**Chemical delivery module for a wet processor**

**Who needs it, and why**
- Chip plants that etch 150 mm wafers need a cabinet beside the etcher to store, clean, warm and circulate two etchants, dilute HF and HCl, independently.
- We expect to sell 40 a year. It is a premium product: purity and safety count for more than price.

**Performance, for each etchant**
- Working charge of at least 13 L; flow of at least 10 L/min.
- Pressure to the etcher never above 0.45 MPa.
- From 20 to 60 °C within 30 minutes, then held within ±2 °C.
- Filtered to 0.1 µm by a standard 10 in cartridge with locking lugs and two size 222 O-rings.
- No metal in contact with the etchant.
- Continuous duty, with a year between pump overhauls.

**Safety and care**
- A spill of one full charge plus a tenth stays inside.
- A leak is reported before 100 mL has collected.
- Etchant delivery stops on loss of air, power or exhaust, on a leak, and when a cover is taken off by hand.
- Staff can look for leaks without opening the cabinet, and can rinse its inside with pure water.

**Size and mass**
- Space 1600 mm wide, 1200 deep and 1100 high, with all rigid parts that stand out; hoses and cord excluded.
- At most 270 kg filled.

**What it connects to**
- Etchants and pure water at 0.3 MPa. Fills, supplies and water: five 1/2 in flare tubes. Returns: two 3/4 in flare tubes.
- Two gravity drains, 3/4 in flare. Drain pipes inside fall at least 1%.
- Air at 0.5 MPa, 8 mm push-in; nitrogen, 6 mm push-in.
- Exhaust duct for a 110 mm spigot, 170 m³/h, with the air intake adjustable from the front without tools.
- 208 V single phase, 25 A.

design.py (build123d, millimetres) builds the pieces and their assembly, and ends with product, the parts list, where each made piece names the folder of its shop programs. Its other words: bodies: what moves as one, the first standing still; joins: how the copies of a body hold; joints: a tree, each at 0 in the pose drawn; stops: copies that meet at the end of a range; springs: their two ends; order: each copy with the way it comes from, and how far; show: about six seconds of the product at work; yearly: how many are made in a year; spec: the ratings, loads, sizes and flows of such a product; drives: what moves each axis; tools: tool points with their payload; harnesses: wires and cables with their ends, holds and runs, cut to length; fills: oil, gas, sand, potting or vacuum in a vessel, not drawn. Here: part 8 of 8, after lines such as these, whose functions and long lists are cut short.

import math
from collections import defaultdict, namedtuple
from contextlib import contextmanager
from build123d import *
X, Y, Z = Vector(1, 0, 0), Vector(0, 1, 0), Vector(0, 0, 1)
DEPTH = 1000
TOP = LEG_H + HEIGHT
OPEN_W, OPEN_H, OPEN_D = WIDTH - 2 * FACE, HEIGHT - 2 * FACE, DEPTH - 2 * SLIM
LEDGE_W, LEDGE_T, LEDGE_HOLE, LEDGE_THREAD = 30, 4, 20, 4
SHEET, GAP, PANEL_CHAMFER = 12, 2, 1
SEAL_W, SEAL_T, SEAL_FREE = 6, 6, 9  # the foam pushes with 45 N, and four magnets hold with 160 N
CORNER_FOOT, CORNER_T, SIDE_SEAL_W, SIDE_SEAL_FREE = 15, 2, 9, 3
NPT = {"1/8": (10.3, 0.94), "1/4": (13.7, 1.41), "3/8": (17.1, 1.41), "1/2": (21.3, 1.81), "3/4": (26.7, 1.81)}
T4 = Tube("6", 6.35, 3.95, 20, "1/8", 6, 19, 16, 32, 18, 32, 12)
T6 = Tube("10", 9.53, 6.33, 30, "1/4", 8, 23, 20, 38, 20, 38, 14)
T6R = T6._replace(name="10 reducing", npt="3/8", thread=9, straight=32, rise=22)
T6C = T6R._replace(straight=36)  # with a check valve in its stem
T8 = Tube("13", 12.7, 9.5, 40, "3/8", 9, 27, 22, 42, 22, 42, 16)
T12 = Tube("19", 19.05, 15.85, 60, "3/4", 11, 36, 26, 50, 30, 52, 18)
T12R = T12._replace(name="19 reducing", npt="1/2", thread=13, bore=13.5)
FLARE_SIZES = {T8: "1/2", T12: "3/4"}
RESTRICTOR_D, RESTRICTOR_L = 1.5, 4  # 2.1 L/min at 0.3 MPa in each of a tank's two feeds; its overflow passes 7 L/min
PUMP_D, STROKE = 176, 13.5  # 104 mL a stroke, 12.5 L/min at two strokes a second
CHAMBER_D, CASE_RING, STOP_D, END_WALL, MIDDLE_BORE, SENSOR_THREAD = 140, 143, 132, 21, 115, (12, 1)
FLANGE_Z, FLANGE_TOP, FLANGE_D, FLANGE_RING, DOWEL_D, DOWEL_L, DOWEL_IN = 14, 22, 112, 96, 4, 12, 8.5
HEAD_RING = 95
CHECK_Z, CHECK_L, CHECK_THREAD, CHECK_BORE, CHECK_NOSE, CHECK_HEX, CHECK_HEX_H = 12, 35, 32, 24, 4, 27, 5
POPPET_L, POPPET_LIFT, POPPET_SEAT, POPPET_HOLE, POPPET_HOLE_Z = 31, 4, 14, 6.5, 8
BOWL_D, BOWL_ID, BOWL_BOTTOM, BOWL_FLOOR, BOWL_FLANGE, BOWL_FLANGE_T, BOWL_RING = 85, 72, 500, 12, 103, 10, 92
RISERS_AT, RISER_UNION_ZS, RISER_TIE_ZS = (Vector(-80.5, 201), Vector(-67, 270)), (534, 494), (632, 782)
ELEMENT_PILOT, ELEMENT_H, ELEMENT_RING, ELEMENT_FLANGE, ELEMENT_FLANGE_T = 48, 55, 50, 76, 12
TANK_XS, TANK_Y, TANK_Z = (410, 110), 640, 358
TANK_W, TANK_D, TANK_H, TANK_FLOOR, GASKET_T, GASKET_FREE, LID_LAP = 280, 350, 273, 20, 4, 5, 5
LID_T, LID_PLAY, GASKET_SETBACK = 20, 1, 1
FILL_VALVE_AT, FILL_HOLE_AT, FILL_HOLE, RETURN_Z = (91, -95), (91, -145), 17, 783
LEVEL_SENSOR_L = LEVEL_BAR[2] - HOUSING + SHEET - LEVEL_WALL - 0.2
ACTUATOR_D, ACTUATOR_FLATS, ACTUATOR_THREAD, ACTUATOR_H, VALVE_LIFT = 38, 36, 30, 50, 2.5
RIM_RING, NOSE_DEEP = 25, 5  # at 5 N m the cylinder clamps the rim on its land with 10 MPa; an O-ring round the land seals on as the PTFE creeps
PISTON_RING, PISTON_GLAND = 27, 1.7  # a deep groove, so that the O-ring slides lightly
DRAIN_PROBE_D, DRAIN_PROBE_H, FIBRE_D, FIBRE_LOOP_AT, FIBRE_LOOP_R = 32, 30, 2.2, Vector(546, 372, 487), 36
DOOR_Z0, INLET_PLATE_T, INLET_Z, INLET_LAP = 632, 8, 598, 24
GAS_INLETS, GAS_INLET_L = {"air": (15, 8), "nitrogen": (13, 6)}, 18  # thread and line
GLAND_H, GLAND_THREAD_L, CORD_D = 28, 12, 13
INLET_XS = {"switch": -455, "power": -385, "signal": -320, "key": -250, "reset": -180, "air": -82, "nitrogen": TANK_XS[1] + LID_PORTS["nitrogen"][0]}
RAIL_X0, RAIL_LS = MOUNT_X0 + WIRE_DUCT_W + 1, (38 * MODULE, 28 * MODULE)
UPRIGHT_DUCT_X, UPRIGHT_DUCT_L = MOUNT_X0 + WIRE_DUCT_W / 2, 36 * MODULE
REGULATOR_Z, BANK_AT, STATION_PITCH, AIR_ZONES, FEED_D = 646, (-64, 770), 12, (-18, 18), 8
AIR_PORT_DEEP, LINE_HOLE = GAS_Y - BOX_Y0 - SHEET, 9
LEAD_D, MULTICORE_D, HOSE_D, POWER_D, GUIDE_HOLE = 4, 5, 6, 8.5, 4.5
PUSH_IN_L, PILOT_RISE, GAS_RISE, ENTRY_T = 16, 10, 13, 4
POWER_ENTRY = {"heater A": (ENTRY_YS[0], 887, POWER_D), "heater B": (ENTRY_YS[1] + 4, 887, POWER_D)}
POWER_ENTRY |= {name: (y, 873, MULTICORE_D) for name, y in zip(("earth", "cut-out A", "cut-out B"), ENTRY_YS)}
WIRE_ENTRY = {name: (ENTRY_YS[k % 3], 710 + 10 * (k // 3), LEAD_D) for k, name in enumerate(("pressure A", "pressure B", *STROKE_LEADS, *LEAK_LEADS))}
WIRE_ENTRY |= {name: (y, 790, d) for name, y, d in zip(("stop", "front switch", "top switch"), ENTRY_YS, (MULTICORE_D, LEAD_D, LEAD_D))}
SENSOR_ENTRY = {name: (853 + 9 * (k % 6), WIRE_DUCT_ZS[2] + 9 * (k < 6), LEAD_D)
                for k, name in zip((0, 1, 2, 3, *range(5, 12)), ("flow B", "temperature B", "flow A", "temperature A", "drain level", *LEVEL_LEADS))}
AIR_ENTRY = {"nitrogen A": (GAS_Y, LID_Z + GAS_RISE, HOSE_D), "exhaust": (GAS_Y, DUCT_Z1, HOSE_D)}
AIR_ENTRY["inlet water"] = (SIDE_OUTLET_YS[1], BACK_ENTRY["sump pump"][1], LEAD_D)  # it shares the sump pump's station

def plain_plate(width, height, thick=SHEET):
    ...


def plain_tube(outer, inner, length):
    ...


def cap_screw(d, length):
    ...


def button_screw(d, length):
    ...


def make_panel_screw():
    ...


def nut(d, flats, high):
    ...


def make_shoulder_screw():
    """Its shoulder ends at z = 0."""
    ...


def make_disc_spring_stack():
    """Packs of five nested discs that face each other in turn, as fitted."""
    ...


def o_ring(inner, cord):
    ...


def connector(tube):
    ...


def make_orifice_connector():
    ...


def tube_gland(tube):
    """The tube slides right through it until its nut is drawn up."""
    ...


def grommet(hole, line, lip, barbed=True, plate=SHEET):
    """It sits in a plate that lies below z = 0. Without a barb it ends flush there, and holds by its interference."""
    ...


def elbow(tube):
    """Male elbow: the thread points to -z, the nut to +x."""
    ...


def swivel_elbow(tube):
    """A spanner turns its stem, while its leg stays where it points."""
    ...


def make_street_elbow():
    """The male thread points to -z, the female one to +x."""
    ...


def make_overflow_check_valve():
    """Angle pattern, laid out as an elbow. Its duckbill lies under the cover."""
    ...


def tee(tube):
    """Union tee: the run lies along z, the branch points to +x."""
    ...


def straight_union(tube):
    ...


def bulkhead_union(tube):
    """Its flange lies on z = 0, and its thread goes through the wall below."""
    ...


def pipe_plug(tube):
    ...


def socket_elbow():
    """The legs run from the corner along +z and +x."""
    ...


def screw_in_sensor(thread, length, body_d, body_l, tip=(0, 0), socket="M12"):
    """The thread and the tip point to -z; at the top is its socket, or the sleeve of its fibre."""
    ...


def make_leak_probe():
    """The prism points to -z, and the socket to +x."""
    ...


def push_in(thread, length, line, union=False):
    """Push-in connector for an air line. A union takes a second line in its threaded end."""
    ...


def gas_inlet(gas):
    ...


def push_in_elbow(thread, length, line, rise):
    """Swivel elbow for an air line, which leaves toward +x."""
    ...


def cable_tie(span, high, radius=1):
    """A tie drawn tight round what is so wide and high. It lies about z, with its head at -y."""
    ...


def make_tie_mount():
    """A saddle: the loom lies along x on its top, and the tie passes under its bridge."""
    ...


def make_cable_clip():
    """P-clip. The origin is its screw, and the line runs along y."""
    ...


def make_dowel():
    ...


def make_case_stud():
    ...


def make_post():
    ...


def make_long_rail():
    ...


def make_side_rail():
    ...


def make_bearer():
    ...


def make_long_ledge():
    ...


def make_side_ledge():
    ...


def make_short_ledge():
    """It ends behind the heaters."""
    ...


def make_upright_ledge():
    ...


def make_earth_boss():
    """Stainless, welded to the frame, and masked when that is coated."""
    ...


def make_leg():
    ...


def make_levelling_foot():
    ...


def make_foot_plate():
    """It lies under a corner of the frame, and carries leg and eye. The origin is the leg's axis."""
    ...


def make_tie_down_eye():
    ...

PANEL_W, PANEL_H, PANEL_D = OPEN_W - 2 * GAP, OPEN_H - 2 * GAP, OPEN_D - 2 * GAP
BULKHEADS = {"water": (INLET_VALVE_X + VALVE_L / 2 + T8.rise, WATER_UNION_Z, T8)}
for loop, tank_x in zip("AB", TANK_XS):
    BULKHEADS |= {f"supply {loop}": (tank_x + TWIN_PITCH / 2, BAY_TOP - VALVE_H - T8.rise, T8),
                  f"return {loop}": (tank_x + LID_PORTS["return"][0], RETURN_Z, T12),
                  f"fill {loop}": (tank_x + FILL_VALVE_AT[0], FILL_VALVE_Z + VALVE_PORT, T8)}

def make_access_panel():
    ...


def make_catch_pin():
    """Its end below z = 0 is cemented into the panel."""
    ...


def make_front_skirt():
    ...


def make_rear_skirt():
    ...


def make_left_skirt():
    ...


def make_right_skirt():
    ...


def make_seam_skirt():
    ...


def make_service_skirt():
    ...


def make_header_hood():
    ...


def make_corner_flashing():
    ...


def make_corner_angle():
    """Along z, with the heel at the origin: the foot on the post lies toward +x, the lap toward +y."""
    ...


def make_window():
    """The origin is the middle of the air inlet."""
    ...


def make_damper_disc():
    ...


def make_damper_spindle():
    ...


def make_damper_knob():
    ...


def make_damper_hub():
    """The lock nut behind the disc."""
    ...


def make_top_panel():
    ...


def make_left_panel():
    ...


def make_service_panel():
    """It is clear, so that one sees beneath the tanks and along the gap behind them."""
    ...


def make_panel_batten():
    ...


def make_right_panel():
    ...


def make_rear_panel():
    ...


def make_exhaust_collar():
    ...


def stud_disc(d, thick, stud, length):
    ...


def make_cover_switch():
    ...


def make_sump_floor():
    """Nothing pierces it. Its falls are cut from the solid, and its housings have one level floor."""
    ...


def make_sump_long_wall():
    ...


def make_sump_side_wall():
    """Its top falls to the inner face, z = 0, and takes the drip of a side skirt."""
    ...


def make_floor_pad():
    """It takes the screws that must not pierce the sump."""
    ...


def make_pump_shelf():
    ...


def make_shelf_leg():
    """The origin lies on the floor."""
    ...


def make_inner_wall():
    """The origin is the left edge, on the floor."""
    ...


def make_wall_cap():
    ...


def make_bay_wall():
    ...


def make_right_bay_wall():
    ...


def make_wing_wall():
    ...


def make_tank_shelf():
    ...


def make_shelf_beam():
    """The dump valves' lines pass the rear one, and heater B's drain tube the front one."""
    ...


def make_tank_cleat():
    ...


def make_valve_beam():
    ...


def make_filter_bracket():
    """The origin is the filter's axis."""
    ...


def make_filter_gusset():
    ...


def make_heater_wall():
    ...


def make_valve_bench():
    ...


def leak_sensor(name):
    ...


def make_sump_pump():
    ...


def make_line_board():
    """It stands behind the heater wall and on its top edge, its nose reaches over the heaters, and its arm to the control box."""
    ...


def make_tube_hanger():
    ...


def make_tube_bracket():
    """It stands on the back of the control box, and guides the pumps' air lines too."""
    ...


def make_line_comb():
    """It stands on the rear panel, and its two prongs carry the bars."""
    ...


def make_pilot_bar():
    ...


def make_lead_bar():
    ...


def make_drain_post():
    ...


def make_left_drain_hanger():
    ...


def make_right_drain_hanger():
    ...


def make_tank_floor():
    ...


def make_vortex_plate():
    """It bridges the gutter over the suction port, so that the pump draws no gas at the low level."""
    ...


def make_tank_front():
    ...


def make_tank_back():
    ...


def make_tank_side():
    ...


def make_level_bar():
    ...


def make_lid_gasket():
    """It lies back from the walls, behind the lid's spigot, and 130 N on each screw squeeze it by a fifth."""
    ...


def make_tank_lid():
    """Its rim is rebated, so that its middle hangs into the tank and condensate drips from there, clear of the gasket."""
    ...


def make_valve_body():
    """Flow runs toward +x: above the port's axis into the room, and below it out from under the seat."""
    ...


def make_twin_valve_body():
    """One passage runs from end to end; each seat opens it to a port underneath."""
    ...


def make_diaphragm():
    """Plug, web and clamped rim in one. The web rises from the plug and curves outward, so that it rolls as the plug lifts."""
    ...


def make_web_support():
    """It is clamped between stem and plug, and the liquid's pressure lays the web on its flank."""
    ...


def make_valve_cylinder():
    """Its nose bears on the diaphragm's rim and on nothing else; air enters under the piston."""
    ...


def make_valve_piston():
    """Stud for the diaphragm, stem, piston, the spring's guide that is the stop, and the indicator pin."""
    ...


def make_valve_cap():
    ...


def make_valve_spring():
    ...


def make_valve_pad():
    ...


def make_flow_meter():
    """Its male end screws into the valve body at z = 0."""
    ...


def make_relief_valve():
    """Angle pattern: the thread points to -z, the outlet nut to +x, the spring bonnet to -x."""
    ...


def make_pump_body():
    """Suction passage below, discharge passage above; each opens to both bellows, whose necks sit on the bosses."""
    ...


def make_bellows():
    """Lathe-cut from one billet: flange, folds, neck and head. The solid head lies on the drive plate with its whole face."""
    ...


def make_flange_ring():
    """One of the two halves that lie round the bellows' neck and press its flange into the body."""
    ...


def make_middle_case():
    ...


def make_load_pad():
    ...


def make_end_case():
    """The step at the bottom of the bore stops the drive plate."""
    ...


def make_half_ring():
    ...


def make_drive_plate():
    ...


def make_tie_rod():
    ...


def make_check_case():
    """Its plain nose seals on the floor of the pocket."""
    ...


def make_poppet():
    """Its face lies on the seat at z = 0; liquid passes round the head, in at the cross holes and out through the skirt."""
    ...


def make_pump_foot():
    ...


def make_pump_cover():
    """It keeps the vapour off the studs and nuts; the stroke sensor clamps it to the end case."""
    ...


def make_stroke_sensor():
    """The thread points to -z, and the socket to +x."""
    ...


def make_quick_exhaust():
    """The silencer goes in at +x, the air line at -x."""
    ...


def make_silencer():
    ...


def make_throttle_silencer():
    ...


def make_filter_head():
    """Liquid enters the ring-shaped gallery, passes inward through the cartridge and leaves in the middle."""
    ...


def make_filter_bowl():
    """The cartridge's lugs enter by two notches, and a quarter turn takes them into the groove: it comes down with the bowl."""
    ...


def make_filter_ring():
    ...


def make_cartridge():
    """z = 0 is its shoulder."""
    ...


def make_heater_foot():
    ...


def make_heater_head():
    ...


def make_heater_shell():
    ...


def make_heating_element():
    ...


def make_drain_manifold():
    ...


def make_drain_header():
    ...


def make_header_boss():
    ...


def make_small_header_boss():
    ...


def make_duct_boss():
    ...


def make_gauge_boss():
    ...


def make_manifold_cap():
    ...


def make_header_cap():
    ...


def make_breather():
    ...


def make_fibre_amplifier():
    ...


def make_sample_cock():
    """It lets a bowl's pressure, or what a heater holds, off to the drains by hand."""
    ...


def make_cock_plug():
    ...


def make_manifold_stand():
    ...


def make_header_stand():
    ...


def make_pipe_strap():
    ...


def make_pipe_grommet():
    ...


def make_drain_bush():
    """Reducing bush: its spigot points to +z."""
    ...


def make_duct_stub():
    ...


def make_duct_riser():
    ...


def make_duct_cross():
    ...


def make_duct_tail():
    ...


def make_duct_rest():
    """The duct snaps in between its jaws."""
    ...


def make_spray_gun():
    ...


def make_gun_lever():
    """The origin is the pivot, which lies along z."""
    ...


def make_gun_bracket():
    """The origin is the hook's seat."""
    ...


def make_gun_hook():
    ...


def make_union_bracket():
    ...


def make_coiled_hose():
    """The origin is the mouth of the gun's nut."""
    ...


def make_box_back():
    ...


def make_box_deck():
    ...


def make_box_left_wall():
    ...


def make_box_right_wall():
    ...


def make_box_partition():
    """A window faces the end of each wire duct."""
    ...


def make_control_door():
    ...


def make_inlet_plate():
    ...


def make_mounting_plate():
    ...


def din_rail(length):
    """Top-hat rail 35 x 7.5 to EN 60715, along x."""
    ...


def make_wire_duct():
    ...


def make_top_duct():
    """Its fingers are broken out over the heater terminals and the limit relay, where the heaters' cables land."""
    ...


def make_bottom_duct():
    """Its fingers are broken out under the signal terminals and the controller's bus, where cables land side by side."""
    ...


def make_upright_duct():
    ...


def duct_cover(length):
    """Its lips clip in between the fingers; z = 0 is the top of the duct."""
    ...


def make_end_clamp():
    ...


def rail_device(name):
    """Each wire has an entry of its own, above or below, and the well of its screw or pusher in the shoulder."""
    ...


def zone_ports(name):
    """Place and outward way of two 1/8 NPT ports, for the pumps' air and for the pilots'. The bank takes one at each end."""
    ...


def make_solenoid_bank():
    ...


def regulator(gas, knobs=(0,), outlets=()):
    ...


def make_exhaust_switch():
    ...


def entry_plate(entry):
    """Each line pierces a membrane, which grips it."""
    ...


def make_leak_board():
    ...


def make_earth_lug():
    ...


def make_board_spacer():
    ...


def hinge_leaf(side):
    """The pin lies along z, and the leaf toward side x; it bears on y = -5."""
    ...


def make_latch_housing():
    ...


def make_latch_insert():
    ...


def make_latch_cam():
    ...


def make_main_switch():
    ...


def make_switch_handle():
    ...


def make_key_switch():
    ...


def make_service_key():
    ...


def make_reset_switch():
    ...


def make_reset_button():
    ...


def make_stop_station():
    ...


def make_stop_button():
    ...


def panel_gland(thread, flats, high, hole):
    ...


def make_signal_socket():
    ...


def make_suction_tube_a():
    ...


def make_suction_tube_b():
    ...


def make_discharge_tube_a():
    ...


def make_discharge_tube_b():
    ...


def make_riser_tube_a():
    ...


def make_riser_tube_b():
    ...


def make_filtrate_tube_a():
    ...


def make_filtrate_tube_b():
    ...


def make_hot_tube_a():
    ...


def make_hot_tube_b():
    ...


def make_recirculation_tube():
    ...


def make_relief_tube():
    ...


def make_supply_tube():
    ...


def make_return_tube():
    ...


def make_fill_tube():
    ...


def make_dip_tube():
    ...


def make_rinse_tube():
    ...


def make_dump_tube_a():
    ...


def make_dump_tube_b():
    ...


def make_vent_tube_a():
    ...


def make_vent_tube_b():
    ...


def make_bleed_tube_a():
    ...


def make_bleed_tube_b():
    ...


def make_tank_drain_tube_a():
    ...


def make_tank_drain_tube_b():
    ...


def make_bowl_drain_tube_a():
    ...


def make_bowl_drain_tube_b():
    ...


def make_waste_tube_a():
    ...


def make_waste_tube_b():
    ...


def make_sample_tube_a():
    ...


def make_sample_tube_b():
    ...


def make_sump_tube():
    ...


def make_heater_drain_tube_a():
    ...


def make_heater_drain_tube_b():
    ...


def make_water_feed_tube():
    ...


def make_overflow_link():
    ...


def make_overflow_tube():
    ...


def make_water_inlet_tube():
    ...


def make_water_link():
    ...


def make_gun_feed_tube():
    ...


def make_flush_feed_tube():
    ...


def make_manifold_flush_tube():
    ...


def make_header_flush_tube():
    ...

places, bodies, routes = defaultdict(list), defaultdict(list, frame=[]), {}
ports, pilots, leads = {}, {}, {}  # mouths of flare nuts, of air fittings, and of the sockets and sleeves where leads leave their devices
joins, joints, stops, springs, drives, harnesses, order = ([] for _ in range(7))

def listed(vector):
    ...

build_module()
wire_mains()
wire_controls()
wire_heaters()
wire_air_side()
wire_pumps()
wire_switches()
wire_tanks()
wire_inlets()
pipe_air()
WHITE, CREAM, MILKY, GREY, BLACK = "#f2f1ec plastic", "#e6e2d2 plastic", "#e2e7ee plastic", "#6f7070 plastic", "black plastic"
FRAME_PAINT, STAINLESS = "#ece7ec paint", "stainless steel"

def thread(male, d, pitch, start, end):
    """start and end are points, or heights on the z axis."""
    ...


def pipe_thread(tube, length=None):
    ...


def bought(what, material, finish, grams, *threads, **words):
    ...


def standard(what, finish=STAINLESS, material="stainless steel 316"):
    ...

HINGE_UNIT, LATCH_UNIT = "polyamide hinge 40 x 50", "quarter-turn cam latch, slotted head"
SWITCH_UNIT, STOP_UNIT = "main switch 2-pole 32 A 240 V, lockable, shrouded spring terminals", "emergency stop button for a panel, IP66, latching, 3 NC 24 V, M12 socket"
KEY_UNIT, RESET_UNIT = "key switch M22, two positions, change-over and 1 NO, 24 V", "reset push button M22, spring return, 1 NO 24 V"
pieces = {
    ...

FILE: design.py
    "Reset button": bought(RESET_UNIT, "PC", "blue plastic", 4),
    "Air elbow": bought("push-in swivel elbow 1/8 NPT x 8", "PP", WHITE, 6, pipe_thread(T4)),
    "Air connector": bought("push-in connector 1/8 NPT x 8", "PP", WHITE, 6, pipe_thread(T4)),
    "Line grommet 4": bought("push-in tube grommet 4 x 9 for a 12 wall", "rubber EPDM", "black rubber", 1),
    "Line grommet 6": bought("push-in tube grommet 6 x 9 for a 12 wall", "rubber EPDM", "black rubber", 1),
    "Air inlet": bought("push-in bulkhead union 8, M15 x 1", "PP", WHITE, 8, thread(True, GAS_INLETS["air"][0], 1, 0, -GAS_INLET_L)),
    "Nitrogen inlet": bought("push-in bulkhead union 6, M13 x 1", "PP", WHITE, 6, thread(True, GAS_INLETS["nitrogen"][0], 1, 0, -GAS_INLET_L)),
    "Gas fitting": bought("push-in connector 1/8 NPT x 6", "PP", WHITE, 4, pipe_thread(T4)),
    "Gas elbow": bought("push-in swivel elbow 1/8 NPT x 6", "PP", WHITE, 5, pipe_thread(T4)),
    "Main switch": bought(SWITCH_UNIT, "PA6", "yellow plastic", 130),
    "Switch handle": bought(SWITCH_UNIT, "PA6", "red plastic", 15),
    "Hinge leaf": bought(HINGE_UNIT, "PA6-GF30", BLACK, 8),
    "Hinge wing": bought(HINGE_UNIT, "PA6-GF30", BLACK, 5),
    "Latch housing": bought(LATCH_UNIT, "PA6-GF30", BLACK, 8, thread(True, 22, 1.5, 0, -SHEET)),
    "Latch insert": bought(LATCH_UNIT, "PA6-GF30", BLACK, 3, thread(False, 4, 0.7, -SHEET - 3, -SHEET + 7)),
    "Latch cam": bought("latch cam 37, square hole 7", "stainless steel 304", STAINLESS, 15),
    # Screws and nuts
    "Screw M4x12": standard("ISO4762 M4x12"),
    "Screw M5x25": standard("ISO4762 M5x25"),
    "Screw M5x30": standard("ISO4762 M5x30", WHITE, "PVDF"),
    "Screw M5x45": standard("ISO4762 M5x45"),
    "Screw M5x50": standard("ISO4762 M5x50"),
    "Screw M5x55": standard("ISO4762 M5x55"),
    "Screw M6x25": standard("ISO4762 M6x25"),
    "Screw M6x35": standard("ISO4762 M6x35"),
    "Button screw M3x6": standard("ISO7380 M3x6"),
    "Button screw M4x6": standard("ISO7380 M4x6"),
    "Button screw M4x10": standard("ISO7380 M4x10"),
    "Sump screw": standard("ISO7380 M4x12", WHITE, "PVDF"),
    "Button screw M4x12": standard("ISO7380 M4x12"),
    "Button screw M4x16": standard("ISO7380 M4x16"),
    "Button screw M4x20": standard("ISO7380 M4x20"),
    "Panel screw": bought("flanged button head socket screw M4 x 16", "stainless steel 316", STAINLESS, 2, thread(True, LEDGE_THREAD, 0.7, 0, -SHEET - LEDGE_T)),
    "Nut M5": standard("ISO4032 M5"),
    "Toothed washer": bought("toothed lock washer 4.3", "stainless steel 304", STAINLESS, 0.3),
    "Lock nut M12": standard("ISO4035 M12"),
}
for piece_name, entry in pieces.items():
    if "bought" not in entry:
        pieces[piece_name] = {"folder": piece_name.lower().replace(" ", "_").replace("-", "_"), **entry}


def copies(piece, shape):
    return [place * shape for place in places[piece]]


if __name__ == "__main__":
    assembly = Compound(children=[
        *copies("Post", make_post()),  # Post
        *copies("Long rail", make_long_rail()),  # Long rail
        *copies("Side rail", make_side_rail()),  # Side rail
        *copies("Bearer", make_bearer()),  # Bearer
        *copies("Long ledge", make_long_ledge()),  # Long ledge
        *copies("Side ledge", make_side_ledge()),  # Side ledge
        *copies("Short ledge", make_short_ledge()),  # Short ledge
        *copies("Earth boss", make_earth_boss()),  # Earth boss
        *copies("Upright ledge", make_upright_ledge()),  # Upright ledge
        *copies("Leg", make_leg()),  # Leg
        *copies("Foot plate", make_foot_plate()),  # Foot plate
        *copies("Tie-down eye", make_tie_down_eye()),  # Tie-down eye
        *copies("Levelling foot", make_levelling_foot()),  # Levelling foot
        *copies("Access panel", make_access_panel()),  # Access panel
        *copies("Window", make_window()),  # Window
        *copies("Damper disc", make_damper_disc()),  # Damper disc
        *copies("Damper spindle", make_damper_spindle()),  # Damper spindle
        *copies("Damper knob", make_damper_knob()),  # Damper knob
        *copies("Damper hub", make_damper_hub()),  # Damper hub
        *copies("Top panel", make_top_panel()),  # Top panel
        *copies("Left panel", make_left_panel()),  # Left panel
        *copies("Right panel", make_right_panel()),  # Right panel
        *copies("Service panel", make_service_panel()),  # Service panel
        *copies("Panel batten", make_panel_batten()),  # Panel batten
        *copies("Catch pin", make_catch_pin()),  # Catch pin
        *copies("Front skirt", make_front_skirt()),  # Front skirt
        *copies("Rear skirt", make_rear_skirt()),  # Rear skirt
        *copies("Left skirt", make_left_skirt()),  # Left skirt
        *copies("Right skirt", make_right_skirt()),  # Right skirt
        *copies("Seam skirt", make_seam_skirt()),  # Seam skirt
        *copies("Service skirt", make_service_skirt()),  # Service skirt
        *copies("Header hood", make_header_hood()),  # Header hood
        *copies("Corner flashing", make_corner_flashing()),  # Corner flashing
        *copies("Corner angle", make_corner_angle()),  # Corner angle
        *copies("Rear panel", make_rear_panel()),  # Rear panel
        *copies("Exhaust collar", make_exhaust_collar()),  # Exhaust collar
        *copies("Long seal", plain_plate(PANEL_W, SEAL_W, SEAL_FREE)),  # Long seal
        *copies("Upright seal", plain_plate(SEAL_W, PANEL_H - 2 * SEAL_W, SEAL_FREE)),  # Upright seal
        *copies("Side seal", plain_plate(SIDE_SEAL_W, OPEN_H, SIDE_SEAL_FREE)),  # Side seal
        *copies("Panel magnet", stud_disc(16, SEAL_T - 1.5, LEDGE_THREAD, 6)),  # Panel magnet
        *copies("Panel striker", stud_disc(16, 1.5, 4, 6)),  # Panel striker
        *copies("Cover switch", make_cover_switch()),  # Cover switch
        *copies("Cover tag", stud_disc(16, 2, 4, 6)),  # Cover tag
        *copies("Stop station", make_stop_station()),  # Stop station
        *copies("Stop button", make_stop_button()),  # Stop button
        *copies("Sump floor", make_sump_floor()),  # Sump floor
        *copies("Sump long wall", make_sump_long_wall()),  # Sump long wall
        *copies("Sump side wall", make_sump_side_wall()),  # Sump side wall
        *copies("Floor pad", make_floor_pad()),  # Floor pad
        *copies("Pump shelf", make_pump_shelf()),  # Pump shelf
        *copies("Shelf leg", make_shelf_leg()),  # Shelf leg
        *copies("Inner wall", make_inner_wall()),  # Inner wall
        *copies("Wall cap", make_wall_cap()),  # Wall cap
        *copies("Bay wall", make_bay_wall()),  # Bay wall
        *copies("Right bay wall", make_right_bay_wall()),  # Right bay wall
        *copies("Wing wall", make_wing_wall()),  # Wing wall
        *copies("Tank shelf", make_tank_shelf()),  # Tank shelf
        *copies("Shelf beam", make_shelf_beam()),  # Shelf beam
        *copies("Tank cleat", make_tank_cleat()),  # Tank cleat
        *copies("Valve beam", make_valve_beam()),  # Valve beam
        *copies("Valve pad", make_valve_pad()),  # Valve pad
        *copies("Valve bench", make_valve_bench()),  # Valve bench
        *copies("Filter bracket", make_filter_bracket()),  # Filter bracket
        *copies("Filter gusset", make_filter_gusset()),  # Filter gusset
        *copies("Heater wall", make_heater_wall()),  # Heater wall
        *copies("Sump sensor", leak_sensor("Sump sensor")),  # Sump sensor
        *copies("Flood sensor", leak_sensor("Flood sensor")),  # Flood sensor
        *copies("Sump pump", make_sump_pump()),  # Sump pump
        *copies("Line board", make_line_board()),  # Line board
        *copies("Tube hanger", make_tube_hanger()),  # Tube hanger
        *copies("Tube bracket", make_tube_bracket()),  # Tube bracket
        *copies("Line comb", make_line_comb()),  # Line comb
        *copies("Drain post", make_drain_post()),  # Drain post
        *copies("Left drain hanger", make_left_drain_hanger()),  # Left drain hanger
        *copies("Right drain hanger", make_right_drain_hanger()),  # Right drain hanger
        *copies("Pilot bar", make_pilot_bar()),  # Pilot bar
        *copies("Lead bar", make_lead_bar()),  # Lead bar
        *copies("Tie mount", make_tie_mount()),  # Tie mount
        *copies("Adhesive mount", make_tie_mount()),  # Adhesive mount
        *copies("Riser tie", cable_tie((RISERS_AT[1] - RISERS_AT[0]).length + T8.d, T8.d, 6)),  # Riser tie
        *copies("Feed tie", cable_tie(2 * T6.d + 0.1, T6.d, 4.5)),  # Feed tie
        *copies("Cable clip", make_cable_clip()),  # Cable clip
        *copies("Tank floor", make_tank_floor()),  # Tank floor
        *copies("Tank front", make_tank_front()),  # Tank front
        *copies("Tank back", make_tank_back()),  # Tank back
        *copies("Tank side", make_tank_side()),  # Tank side
        *copies("Tank lid", make_tank_lid()),  # Tank lid
        *copies("Vortex plate", make_vortex_plate()),  # Vortex plate
        *copies("Lid grommet", grommet(FILL_HOLE, T8.d, 2, plate=LID_T)),  # Lid grommet
        *copies("Overflow check valve", make_overflow_check_valve()),  # Overflow check valve
        *copies("Level bar", make_level_bar()),  # Level bar
        *copies("Lid gasket", make_lid_gasket()),  # Lid gasket
        *copies("Level sensor", screw_in_sensor(18, LEVEL_SENSOR_L, 18, 36)),  # Level sensor
        *copies("Temperature probe", screw_in_sensor(NPT[T6.npt][0], T6.thread, 16, 40, (6, 240))),  # Temperature probe
        *copies("Valve body", make_valve_body()),  # Valve body
        *copies("Twin valve body", make_twin_valve_body()),  # Twin valve body
        *copies("Diaphragm", make_diaphragm()),  # Diaphragm
        *copies("Web support", make_web_support()),  # Web support
        *copies("Valve cylinder", make_valve_cylinder()),  # Valve cylinder
        *copies("Valve piston", make_valve_piston()),  # Valve piston
        *copies("Valve cap", make_valve_cap()),  # Valve cap
        *copies("Valve spring", make_valve_spring()),  # Valve spring
        *copies("Piston O-ring", o_ring(PISTON_RING, 2)),  # Piston O-ring
        *copies("Stem O-ring", o_ring(5.3, 1.5)),  # Stem O-ring
        *copies("Rim O-ring", o_ring(RIM_RING, 1.5)),  # Rim O-ring
        *copies("Pilot fitting", push_in(5, 4, 4)),  # Pilot fitting
        *copies("Pilot elbow", push_in_elbow(5, 4, 4, PILOT_RISE)),  # Pilot elbow
        *copies("Flow meter", make_flow_meter()),  # Flow meter
        *copies("Relief valve", make_relief_valve()),  # Relief valve
        *copies("Pump body", make_pump_body()),  # Pump body
        *copies("Bellows", make_bellows()),  # Bellows
        *copies("Flange ring", make_flange_ring()),  # Flange ring
        *copies("Middle case", make_middle_case()),  # Middle case
        *copies("End case", make_end_case()),  # End case
        *copies("Pump cover", make_pump_cover()),  # Pump cover
        *copies("Half ring", make_half_ring()),  # Half ring
        *copies("Drive plate", make_drive_plate()),  # Drive plate
        *copies("Tie rod", make_tie_rod()),  # Tie rod
        *copies("Load pad", make_load_pad()),  # Load pad
        *copies("Disc spring stack", make_disc_spring_stack()),  # Disc spring stack
        *copies("Shoulder screw", make_shoulder_screw()),  # Shoulder screw
        *copies("Check case", make_check_case()),  # Check case
        *copies("Poppet", make_poppet()),  # Poppet
        *copies("Pump foot", make_pump_foot()),  # Pump foot
        *copies("Poppet spring", plain_tube(19, 15, CHECK_L - POPPET_SEAT)),  # Poppet spring
        *copies("Case O-ring", o_ring(CASE_RING, 2)),  # Case O-ring
        *copies("Flange O-ring", o_ring(FLANGE_RING, 3)),  # Flange O-ring
        *copies("Head O-ring", o_ring(HEAD_RING, 2)),  # Head O-ring
        *copies("Sensor O-ring", o_ring(SENSOR_THREAD[0], 2)),  # Sensor O-ring
        *copies("Dowel", make_dowel()),  # Dowel
        *copies("Case stud", make_case_stud()),  # Case stud
        *copies("Stroke sensor", make_stroke_sensor()),  # Stroke sensor

        *copies("Leak probe", make_leak_probe()),  # Leak probe
        *copies("Quick exhaust", make_quick_exhaust()),  # Quick exhaust
        *copies("Silencer", make_silencer()),  # Silencer
        *copies("Throttle silencer", make_throttle_silencer()),  # Throttle silencer
        *copies("Filter head", make_filter_head()),  # Filter head
        *copies("Filter bowl", make_filter_bowl()),  # Filter bowl
        *copies("Filter ring", make_filter_ring()),  # Filter ring
        *copies("Cartridge", make_cartridge()),  # Cartridge
        *copies("Cartridge O-ring", o_ring(38, 3.5)),  # Cartridge O-ring
        *copies("Bowl O-ring", o_ring(BOWL_RING, 3)),  # Bowl O-ring
        *copies("Heater foot", make_heater_foot()),  # Heater foot
        *copies("Heater head", make_heater_head()),  # Heater head
        *copies("Heater shell", make_heater_shell()),  # Heater shell
        *copies("Heating element", make_heating_element()),  # Heating element
        *copies("Element O-ring", o_ring(ELEMENT_RING, 3)),  # Element O-ring
        *copies("Pressure sensor", screw_in_sensor(NPT[T6.npt][0], T6.thread, 26, 44)),  # Pressure sensor
        *copies("Drain manifold", make_drain_manifold()),  # Drain manifold
        *copies("Drain header", make_drain_header()),  # Drain header
        *copies("Header cap", make_header_cap()),  # Header cap
        *copies("Header boss", make_header_boss()),  # Header boss
        *copies("Small header boss", make_small_header_boss()),  # Small header boss
        *copies("Manifold stand", make_manifold_stand()),  # Manifold stand
        *copies("Header stand", make_header_stand()),  # Header stand
        *copies("Pipe strap", make_pipe_strap()),  # Pipe strap
        *copies("Manifold cap", make_manifold_cap()),  # Manifold cap
        *copies("Drain elbow", socket_elbow()),  # Drain elbow
        *copies("Drain bush", make_drain_bush()),  # Drain bush
        *copies("Pipe grommet", make_pipe_grommet()),  # Pipe grommet
        *copies("Breather", make_breather()),  # Breather
        *copies("Drain probe", screw_in_sensor(NPT[T8.npt][0], T8.thread, DRAIN_PROBE_D, DRAIN_PROBE_H, (8, 16), None)),  # Drain probe
        *copies("Fibre amplifier", make_fibre_amplifier()),  # Fibre amplifier
        *copies("Sample cock", make_sample_cock()),  # Sample cock
        *copies("Cock plug", make_cock_plug()),  # Cock plug
        *copies("Duct stub", make_duct_stub()),  # Duct stub
        *copies("Duct riser", make_duct_riser()),  # Duct riser
        *copies("Duct cross", make_duct_cross()),  # Duct cross
        *copies("Duct tail", make_duct_tail()),  # Duct tail
        *copies("Duct rest", make_duct_rest()),  # Duct rest
        *copies("Duct boss", make_duct_boss()),  # Duct boss
        *copies("Gauge boss", make_gauge_boss()),  # Gauge boss
        *copies("Duct elbow", socket_elbow()),  # Duct elbow
        *copies("Gun bracket", make_gun_bracket()),  # Gun bracket
        *copies("Gun hook", make_gun_hook()),  # Gun hook
        *copies("Union bracket", make_union_bracket()),  # Union bracket
        *copies("Spray gun", make_spray_gun()),  # Spray gun
        *copies("Gun lever", make_gun_lever()),  # Gun lever
        *copies("Coiled hose", make_coiled_hose()),  # Coiled hose
        *copies("Suction tube A", make_suction_tube_a()),  # Suction tube A
        *copies("Suction tube B", make_suction_tube_b()),  # Suction tube B
        *copies("Discharge tube A", make_discharge_tube_a()),  # Discharge tube A
        *copies("Discharge tube B", make_discharge_tube_b()),  # Discharge tube B
        *copies("Riser tube A", make_riser_tube_a()),  # Riser tube A
        *copies("Riser tube B", make_riser_tube_b()),  # Riser tube B
        *copies("Filtrate tube A", make_filtrate_tube_a()),  # Filtrate tube A
        *copies("Filtrate tube B", make_filtrate_tube_b()),  # Filtrate tube B
        *copies("Hot tube A", make_hot_tube_a()),  # Hot tube A
        *copies("Hot tube B", make_hot_tube_b()),  # Hot tube B
        *copies("Recirculation tube", make_recirculation_tube()),  # Recirculation tube
        *copies("Relief tube", make_relief_tube()),  # Relief tube
        *copies("Supply tube", make_supply_tube()),  # Supply tube
        *copies("Return tube", make_return_tube()),  # Return tube
        *copies("Fill tube", make_fill_tube()),  # Fill tube
        *copies("Dip tube", make_dip_tube()),  # Dip tube
        *copies("Rinse tube", make_rinse_tube()),  # Rinse tube
        *copies("Dump tube A", make_dump_tube_a()),  # Dump tube A
        *copies("Dump tube B", make_dump_tube_b()),  # Dump tube B
        *copies("Vent tube A", make_vent_tube_a()),  # Vent tube A
        *copies("Vent tube B", make_vent_tube_b()),  # Vent tube B
        *copies("Bleed tube A", make_bleed_tube_a()),  # Bleed tube A
        *copies("Bleed tube B", make_bleed_tube_b()),  # Bleed tube B
        *copies("Tank drain tube A", make_tank_drain_tube_a()),  # Tank drain tube A
        *copies("Tank drain tube B", make_tank_drain_tube_b()),  # Tank drain tube B
        *copies("Bowl drain tube A", make_bowl_drain_tube_a()),  # Bowl drain tube A
        *copies("Bowl drain tube B", make_bowl_drain_tube_b()),  # Bowl drain tube B
        *copies("Waste tube A", make_waste_tube_a()),  # Waste tube A
        *copies("Waste tube B", make_waste_tube_b()),  # Waste tube B
        *copies("Sample tube A", make_sample_tube_a()),  # Sample tube A
        *copies("Sample tube B", make_sample_tube_b()),  # Sample tube B
        *copies("Sump tube", make_sump_tube()),  # Sump tube
        *copies("Heater drain tube A", make_heater_drain_tube_a()),  # Heater drain tube A
        *copies("Heater drain tube B", make_heater_drain_tube_b()),  # Heater drain tube B
        *copies("Water feed tube", make_water_feed_tube()),  # Water feed tube
        *copies("Overflow link", make_overflow_link()),  # Overflow link
        *copies("Overflow tube", make_overflow_tube()),  # Overflow tube
        *copies("Water inlet tube", make_water_inlet_tube()),  # Water inlet tube
        *copies("Water link", make_water_link()),  # Water link
        *copies("Gun feed tube", make_gun_feed_tube()),  # Gun feed tube
        *copies("Flush feed tube", make_flush_feed_tube()),  # Flush feed tube
        *copies("Manifold flush tube", make_manifold_flush_tube()),  # Manifold flush tube
        *copies("Header flush tube", make_header_flush_tube()),  # Header flush tube
        *copies("Connector 6", connector(T4)),  # Connector 6
        *copies("Street elbow", make_street_elbow()),  # Street elbow
        *copies("Connector 10", connector(T6)),  # Connector 10
        *copies("Connector 13", connector(T8)),  # Connector 13
        *copies("Orifice connector", make_orifice_connector()),  # Orifice connector
        *copies("Flush check valve", connector(T6C)),  # Flush check valve
        *copies("Tube gland 13", tube_gland(T8)),  # Tube gland 13
        *copies("Tube gland 19", tube_gland(T12)),  # Tube gland 19
        *copies("Connector 19", connector(T12)),  # Connector 19
        *copies("Connector 19 reducing", connector(T12R)),  # Connector 19 reducing
        *copies("Elbow 10", swivel_elbow(T6)),  # Elbow 10
        *copies("Elbow 10 reducing", elbow(T6R)),  # Elbow 10 reducing
        *copies("Elbow 13", elbow(T8)),  # Elbow 13
        *copies("Elbow 19", elbow(T12)),  # Elbow 19
        *copies("Elbow 19 reducing", elbow(T12R)),  # Elbow 19 reducing
        *copies("Union 13", straight_union(T8)),  # Union 13
        *copies("Tee 10", tee(T6)),  # Tee 10
        *copies("Tee 19", tee(T12)),  # Tee 19
        *copies("Bulkhead union 10", bulkhead_union(T6)),  # Bulkhead union 10
        *copies("Bulkhead union 13", bulkhead_union(T8)),  # Bulkhead union 13
        *copies("Bulkhead union 19", bulkhead_union(T12)),  # Bulkhead union 19
        *copies("Bulkhead nut 10", nut(T6.nut + 3, T6.nut + 9, 6)),  # Bulkhead nut 10
        *copies("Bulkhead nut 13", nut(T8.nut + 3, T8.nut + 9, 6)),  # Bulkhead nut 13
        *copies("Bulkhead nut 19", nut(T12.nut + 3, T12.nut + 10, 6)),  # Bulkhead nut 19
        *copies("Pipe plug", pipe_plug(T8)),  # Pipe plug
        *copies("Box back", make_box_back()),  # Box back
        *copies("Box deck", make_box_deck()),  # Box deck
        *copies("Box left wall", make_box_left_wall()),  # Box left wall
        *copies("Box right wall", make_box_right_wall()),  # Box right wall
        *copies("Box partition", make_box_partition()),  # Box partition
        *copies("Control door", make_control_door()),  # Control door
        *copies("Inlet plate", make_inlet_plate()),  # Inlet plate
        *copies("Mounting plate", make_mounting_plate()),  # Mounting plate
        *copies("Leak board", make_leak_board()),  # Leak board
        *copies("Board spacer", make_board_spacer()),  # Board spacer
        *copies("Power rail", din_rail(RAIL_LS[0])),  # Power rail
        *copies("Control rail", din_rail(RAIL_LS[1])),  # Control rail
        *copies("End clamp", make_end_clamp()),  # End clamp
        *copies("Top duct", make_top_duct()),  # Top duct
        *copies("Bottom duct", make_bottom_duct()),  # Bottom duct
        *copies("Wire duct", make_wire_duct()),  # Wire duct
        *copies("Upright duct", make_upright_duct()),  # Upright duct
        *copies("Wire duct cover", duct_cover(RAIL_LS[0])),  # Wire duct cover
        *copies("Upright duct cover", duct_cover(UPRIGHT_DUCT_L)),  # Upright duct cover
        *copies("Earth lug", make_earth_lug()),  # Earth lug
        *copies("Mains terminals", rail_device("Mains terminals")),  # Mains terminals
        *copies("Heater terminals", rail_device("Heater terminals")),  # Heater terminals
        *copies("Heater breaker", rail_device("Heater breaker")),  # Heater breaker
        *copies("Control breaker", rail_device("Control breaker")),  # Control breaker
        *copies("Contactor", rail_device("Contactor")),  # Contactor
        *copies("Solid-state relay", rail_device("Solid-state relay")),  # Solid-state relay
        *copies("Power supply", rail_device("Power supply")),  # Power supply
        *copies("Limit relay", rail_device("Limit relay")),  # Limit relay
        *copies("Safety relay", rail_device("Safety relay")),  # Safety relay
        *copies("Controller", rail_device("Controller")),  # Controller
        *copies("Signal terminals", rail_device("Signal terminals")),  # Signal terminals
        *copies("Solenoid bank", make_solenoid_bank()),  # Solenoid bank
        *copies("Air regulator", regulator("air", AIR_ZONES, zone_ports("Air regulator"))),  # Air regulator
        *copies("Nitrogen regulator", regulator("nitrogen")),  # Nitrogen regulator
        *copies("Exhaust switch", make_exhaust_switch()),  # Exhaust switch
        *copies("Power entry plate", entry_plate(POWER_ENTRY)),  # Power entry plate
        *copies("Wire entry plate", entry_plate(WIRE_ENTRY)),  # Wire entry plate
        *copies("Air entry plate", entry_plate(AIR_ENTRY)),  # Air entry plate
        *copies("Sensor entry plate", entry_plate(SENSOR_ENTRY)),  # Sensor entry plate
        *copies("Power gland", panel_gland(25, 32, GLAND_H, CORD_D)),  # Power gland
        *copies("Signal socket", make_signal_socket()),  # Signal socket
        *copies("Key switch", make_key_switch()),  # Key switch
        *copies("Service key", make_service_key()),  # Service key
        *copies("Reset switch", make_reset_switch()),  # Reset switch
        *copies("Reset button", make_reset_button()),  # Reset button
        *copies("Air elbow", push_in_elbow(NPT[T4.npt][0], T4.thread, FEED_D, GAS_RISE)),  # Air elbow
        *copies("Air connector", push_in(NPT[T4.npt][0], T4.thread, FEED_D)),  # Air connector
        *copies("Line grommet 4", grommet(LINE_HOLE, LEAD_D, 1, barbed=False)),  # Line grommet 4
        *copies("Line grommet 6", grommet(LINE_HOLE, HOSE_D, 1, barbed=False)),  # Line grommet 6
        *copies("Air inlet", gas_inlet("air")),  # Air inlet
        *copies("Nitrogen inlet", gas_inlet("nitrogen")),  # Nitrogen inlet
        *copies("Gas fitting", push_in(NPT[T4.npt][0], T4.thread, 6)),  # Gas fitting
        *copies("Gas elbow", push_in_elbow(NPT[T4.npt][0], T4.thread, HOSE_D, GAS_RISE)),  # Gas elbow
        *copies("Main switch", make_main_switch()),  # Main switch
        *copies("Switch handle", make_switch_handle()),  # Switch handle
        *copies("Hinge leaf", hinge_leaf(-1)),  # Hinge leaf
        *copies("Hinge wing", hinge_leaf(1)),  # Hinge wing
        *copies("Latch housing", make_latch_housing()),  # Latch housing
        *copies("Latch insert", make_latch_insert()),  # Latch insert
        *copies("Latch cam", make_latch_cam()),  # Latch cam
        *copies("Screw M4x12", cap_screw(4, 12)),  # Screw M4x12
        *copies("Screw M5x25", cap_screw(5, 25)),  # Screw M5x25
        *copies("Screw M5x30", cap_screw(5, 30)),  # Screw M5x30
        *copies("Screw M5x45", cap_screw(5, 45)),  # Screw M5x45
        *copies("Screw M5x50", cap_screw(5, 50)),  # Screw M5x50
        *copies("Screw M5x55", cap_screw(5, 55)),  # Screw M5x55
        *copies("Screw M6x25", cap_screw(6, 25)),  # Screw M6x25
        *copies("Screw M6x35", cap_screw(6, 35)),  # Screw M6x35
        *copies("Button screw M3x6", button_screw(3, 6)),  # Button screw M3x6
        *copies("Button screw M4x6", button_screw(4, 6)),  # Button screw M4x6
        *copies("Button screw M4x10", button_screw(4, 10)),  # Button screw M4x10
        *copies("Sump screw", button_screw(4, 12)),  # Sump screw
        *copies("Button screw M4x12", button_screw(4, 12)),  # Button screw M4x12
        *copies("Button screw M4x16", button_screw(4, 16)),  # Button screw M4x16
        *copies("Button screw M4x20", button_screw(4, 20)),  # Button screw M4x20
        *copies("Panel screw", make_panel_screw()),  # Panel screw
        *copies("Nut M5", nut(5, 8, 4.7)),  # Nut M5
        *copies("Toothed washer", plain_tube(8, 4.3, 1)),  # Toothed washer
        *copies("Lock nut M12", nut(12, 18, 6)),  # Lock nut M12
    ])


def pump_stroke(way):
    """Both pumps drive toward the front (1) or the rear (-1): one bellows fills while the other empties."""
    filling, emptying = ("front", "rear")[::way]
    lifts = {f"{filling} suction": POPPET_LIFT, f"{filling} discharge": 0, f"{emptying} suction": 0, f"{emptying} discharge": POPPET_LIFT}
    return {f"pump {loop}": way * STROKE / 2 for loop in "AB"} | {f"pump {loop} {valve}": lift for loop in "AB" for valve, lift in lifts.items()}


def valves(**states):
    return {f"{name} {loop}": VALVE_LIFT * state for name, state in states.items() for loop in "AB"}


def every(*kinds):
    return [f"{kind}-{k + 1}" for kind in kinds for k in range(len(places[kind]))]


def flow(of, bar, start, end, opened=None, shut=None, bore=6):
    return {"of": of, "bar": bar, "in": listed(start), "out": listed(end), "bore": bore, **({"open": opened, "shut": opened | {shut: 0}} if opened else {})}


def union_mouth(name, inside=0):
    x, z, tube = BULKHEADS[name]
    return Vector(x, DEPTH + tube.straight - inside, z)


def outlet(drain):
    return ports[f"{drain} outlet"].at + Z * 5


def loop_flows(loop, tank_x):
    """Fill, supply, return and dump of one loop."""
    tank = Vector(tank_x, TANK_Y, TANK_Z + TANK_H / 2)
    poppets = {f"pump {loop} front {valve}": POPPET_LIFT for valve in ("suction", "discharge")}
    return [flow("dilute HF", 3, union_mouth(f"fill {loop}", 5), tank, {f"fill {loop}": VALVE_LIFT}, f"fill {loop}", RESTRICTOR_D),
            flow("dilute HF", 4.5, tank, union_mouth(f"supply {loop}", 5), poppets | {f"supply {loop}": VALVE_LIFT}, f"supply {loop}", VALVE_LIFT),
            flow("dilute HF", 0, union_mouth(f"return {loop}", 5), tank, bore=15),
            flow("dilute HF", 0, tank, outlet("header"), {f"dump {loop}": VALVE_LIFT}, f"dump {loop}", VALVE_LIFT)]


product = {
    "name": "Chemical delivery module for a wet processor",
    "yearly": 40,
    "pieces": pieces,
    "bodies": bodies,
    "joins": joins,
    "joints": joints,
    "stops": stops,
    "springs": springs,
    "drives": drives,
    "tools": [{"on": floor, "at": [x, TANK_Y, TANK_Z + TANK_FLOOR], "payload_kg": 17} for floor, x in zip(every("Tank floor"), TANK_XS)],  # the charge of etchant
    "harnesses": harnesses,
    "order": order,
    "fills": [{"in": floor, "of": "water", "litres": 15} for floor in every("Tank floor")],
    "show": [
        {"move": {"main switch": 90, "damper": 1440, "inlet water": VALVE_LIFT, **valves(fill=1, water=1)}, "seconds": 1},
        {"move": {"access panel": 400, "top panel": 300, **valves(fill=0, water=0, recirculate=1)}, "seconds": 1.4},
        {"move": pump_stroke(1), "seconds": 0.5},
        {"move": pump_stroke(-1) | valves(recirculate=0, supply=1), "seconds": 0.8},
        {"move": pump_stroke(1) | {"sample A": 90, "sample B": 90}, "seconds": 0.8},
        {"move": dict.fromkeys(pump_stroke(1), 0) | valves(supply=0, sample=0), "seconds": 0.5},
        {"move": valves(dump=1, **{"drain filter": 1}) | {"flush manifold": VALVE_LIFT, "flush header": VALVE_LIFT, "gun lever": 12}, "seconds": 1},
    ],
    "spec": {
        "grams": 233000,
        "size": [None, None, TOP],
        "wafer": 150,  # of the etcher that it feeds
        "bar": 4.5, "range_c": [20, 60], "volts": 208, "watts": 4200,
        "meets": ["HF", "HCl"],
        "wetted": every("Tank floor", "Tank front", "Tank back", "Tank side", "Tank lid", "Vortex plate", "Pump body", "Bellows", "Check case", "Poppet", "Poppet spring", "Flange O-ring",
                        "Filter head", "Filter bowl", "Cartridge", "Cartridge O-ring", "Bowl O-ring", "Heater foot", "Heater shell", "Heater head",
                        "Heating element", "Element O-ring", "Valve body", "Twin valve body", "Diaphragm", "Rim O-ring", "Lid gasket", "Drain manifold", "Drain header", *routes),
        "mates": [*[[ports[f"{name} union"].copy, f"flare {FLARE_SIZES[tube]}", listed(union_mouth(name)), listed(Y)] for name, (_, _, tube) in BULKHEADS.items()],
                  *[[copy, f"flare {FLARE_SIZES[T12]}", listed(at), listed(way)] for copy, at, way in (ports["manifold outlet"], ports["header outlet"])],
                  *[[f"{gas.title()} inlet-1", f"push-in {d}", [INLET_XS[gas], DEPTH + INLET_PLATE_T + PUSH_IN_L, INLET_Z], listed(Y)] for gas, (_, d) in GAS_INLETS.items()],
                  ["Exhaust collar-1", "duct spigot 110"]],
        "hot": dict.fromkeys(every("Heating element"), 85),
        "loads": [{"in": "Filter bowl-1", "bar": 7.5}, {"in": "Heater shell-1", "bar": 4.5}, {"in": "End case-1", "bar": 4.5}],
        "flows": [*loop_flows("A", TANK_XS[0]), *loop_flows("B", TANK_XS[1]),
                  flow("water", 3, union_mouth("water", 5), outlet("manifold"), {"inlet water": VALVE_LIFT, "flush manifold": VALVE_LIFT}, "inlet water", VALVE_LIFT)],
    },
}
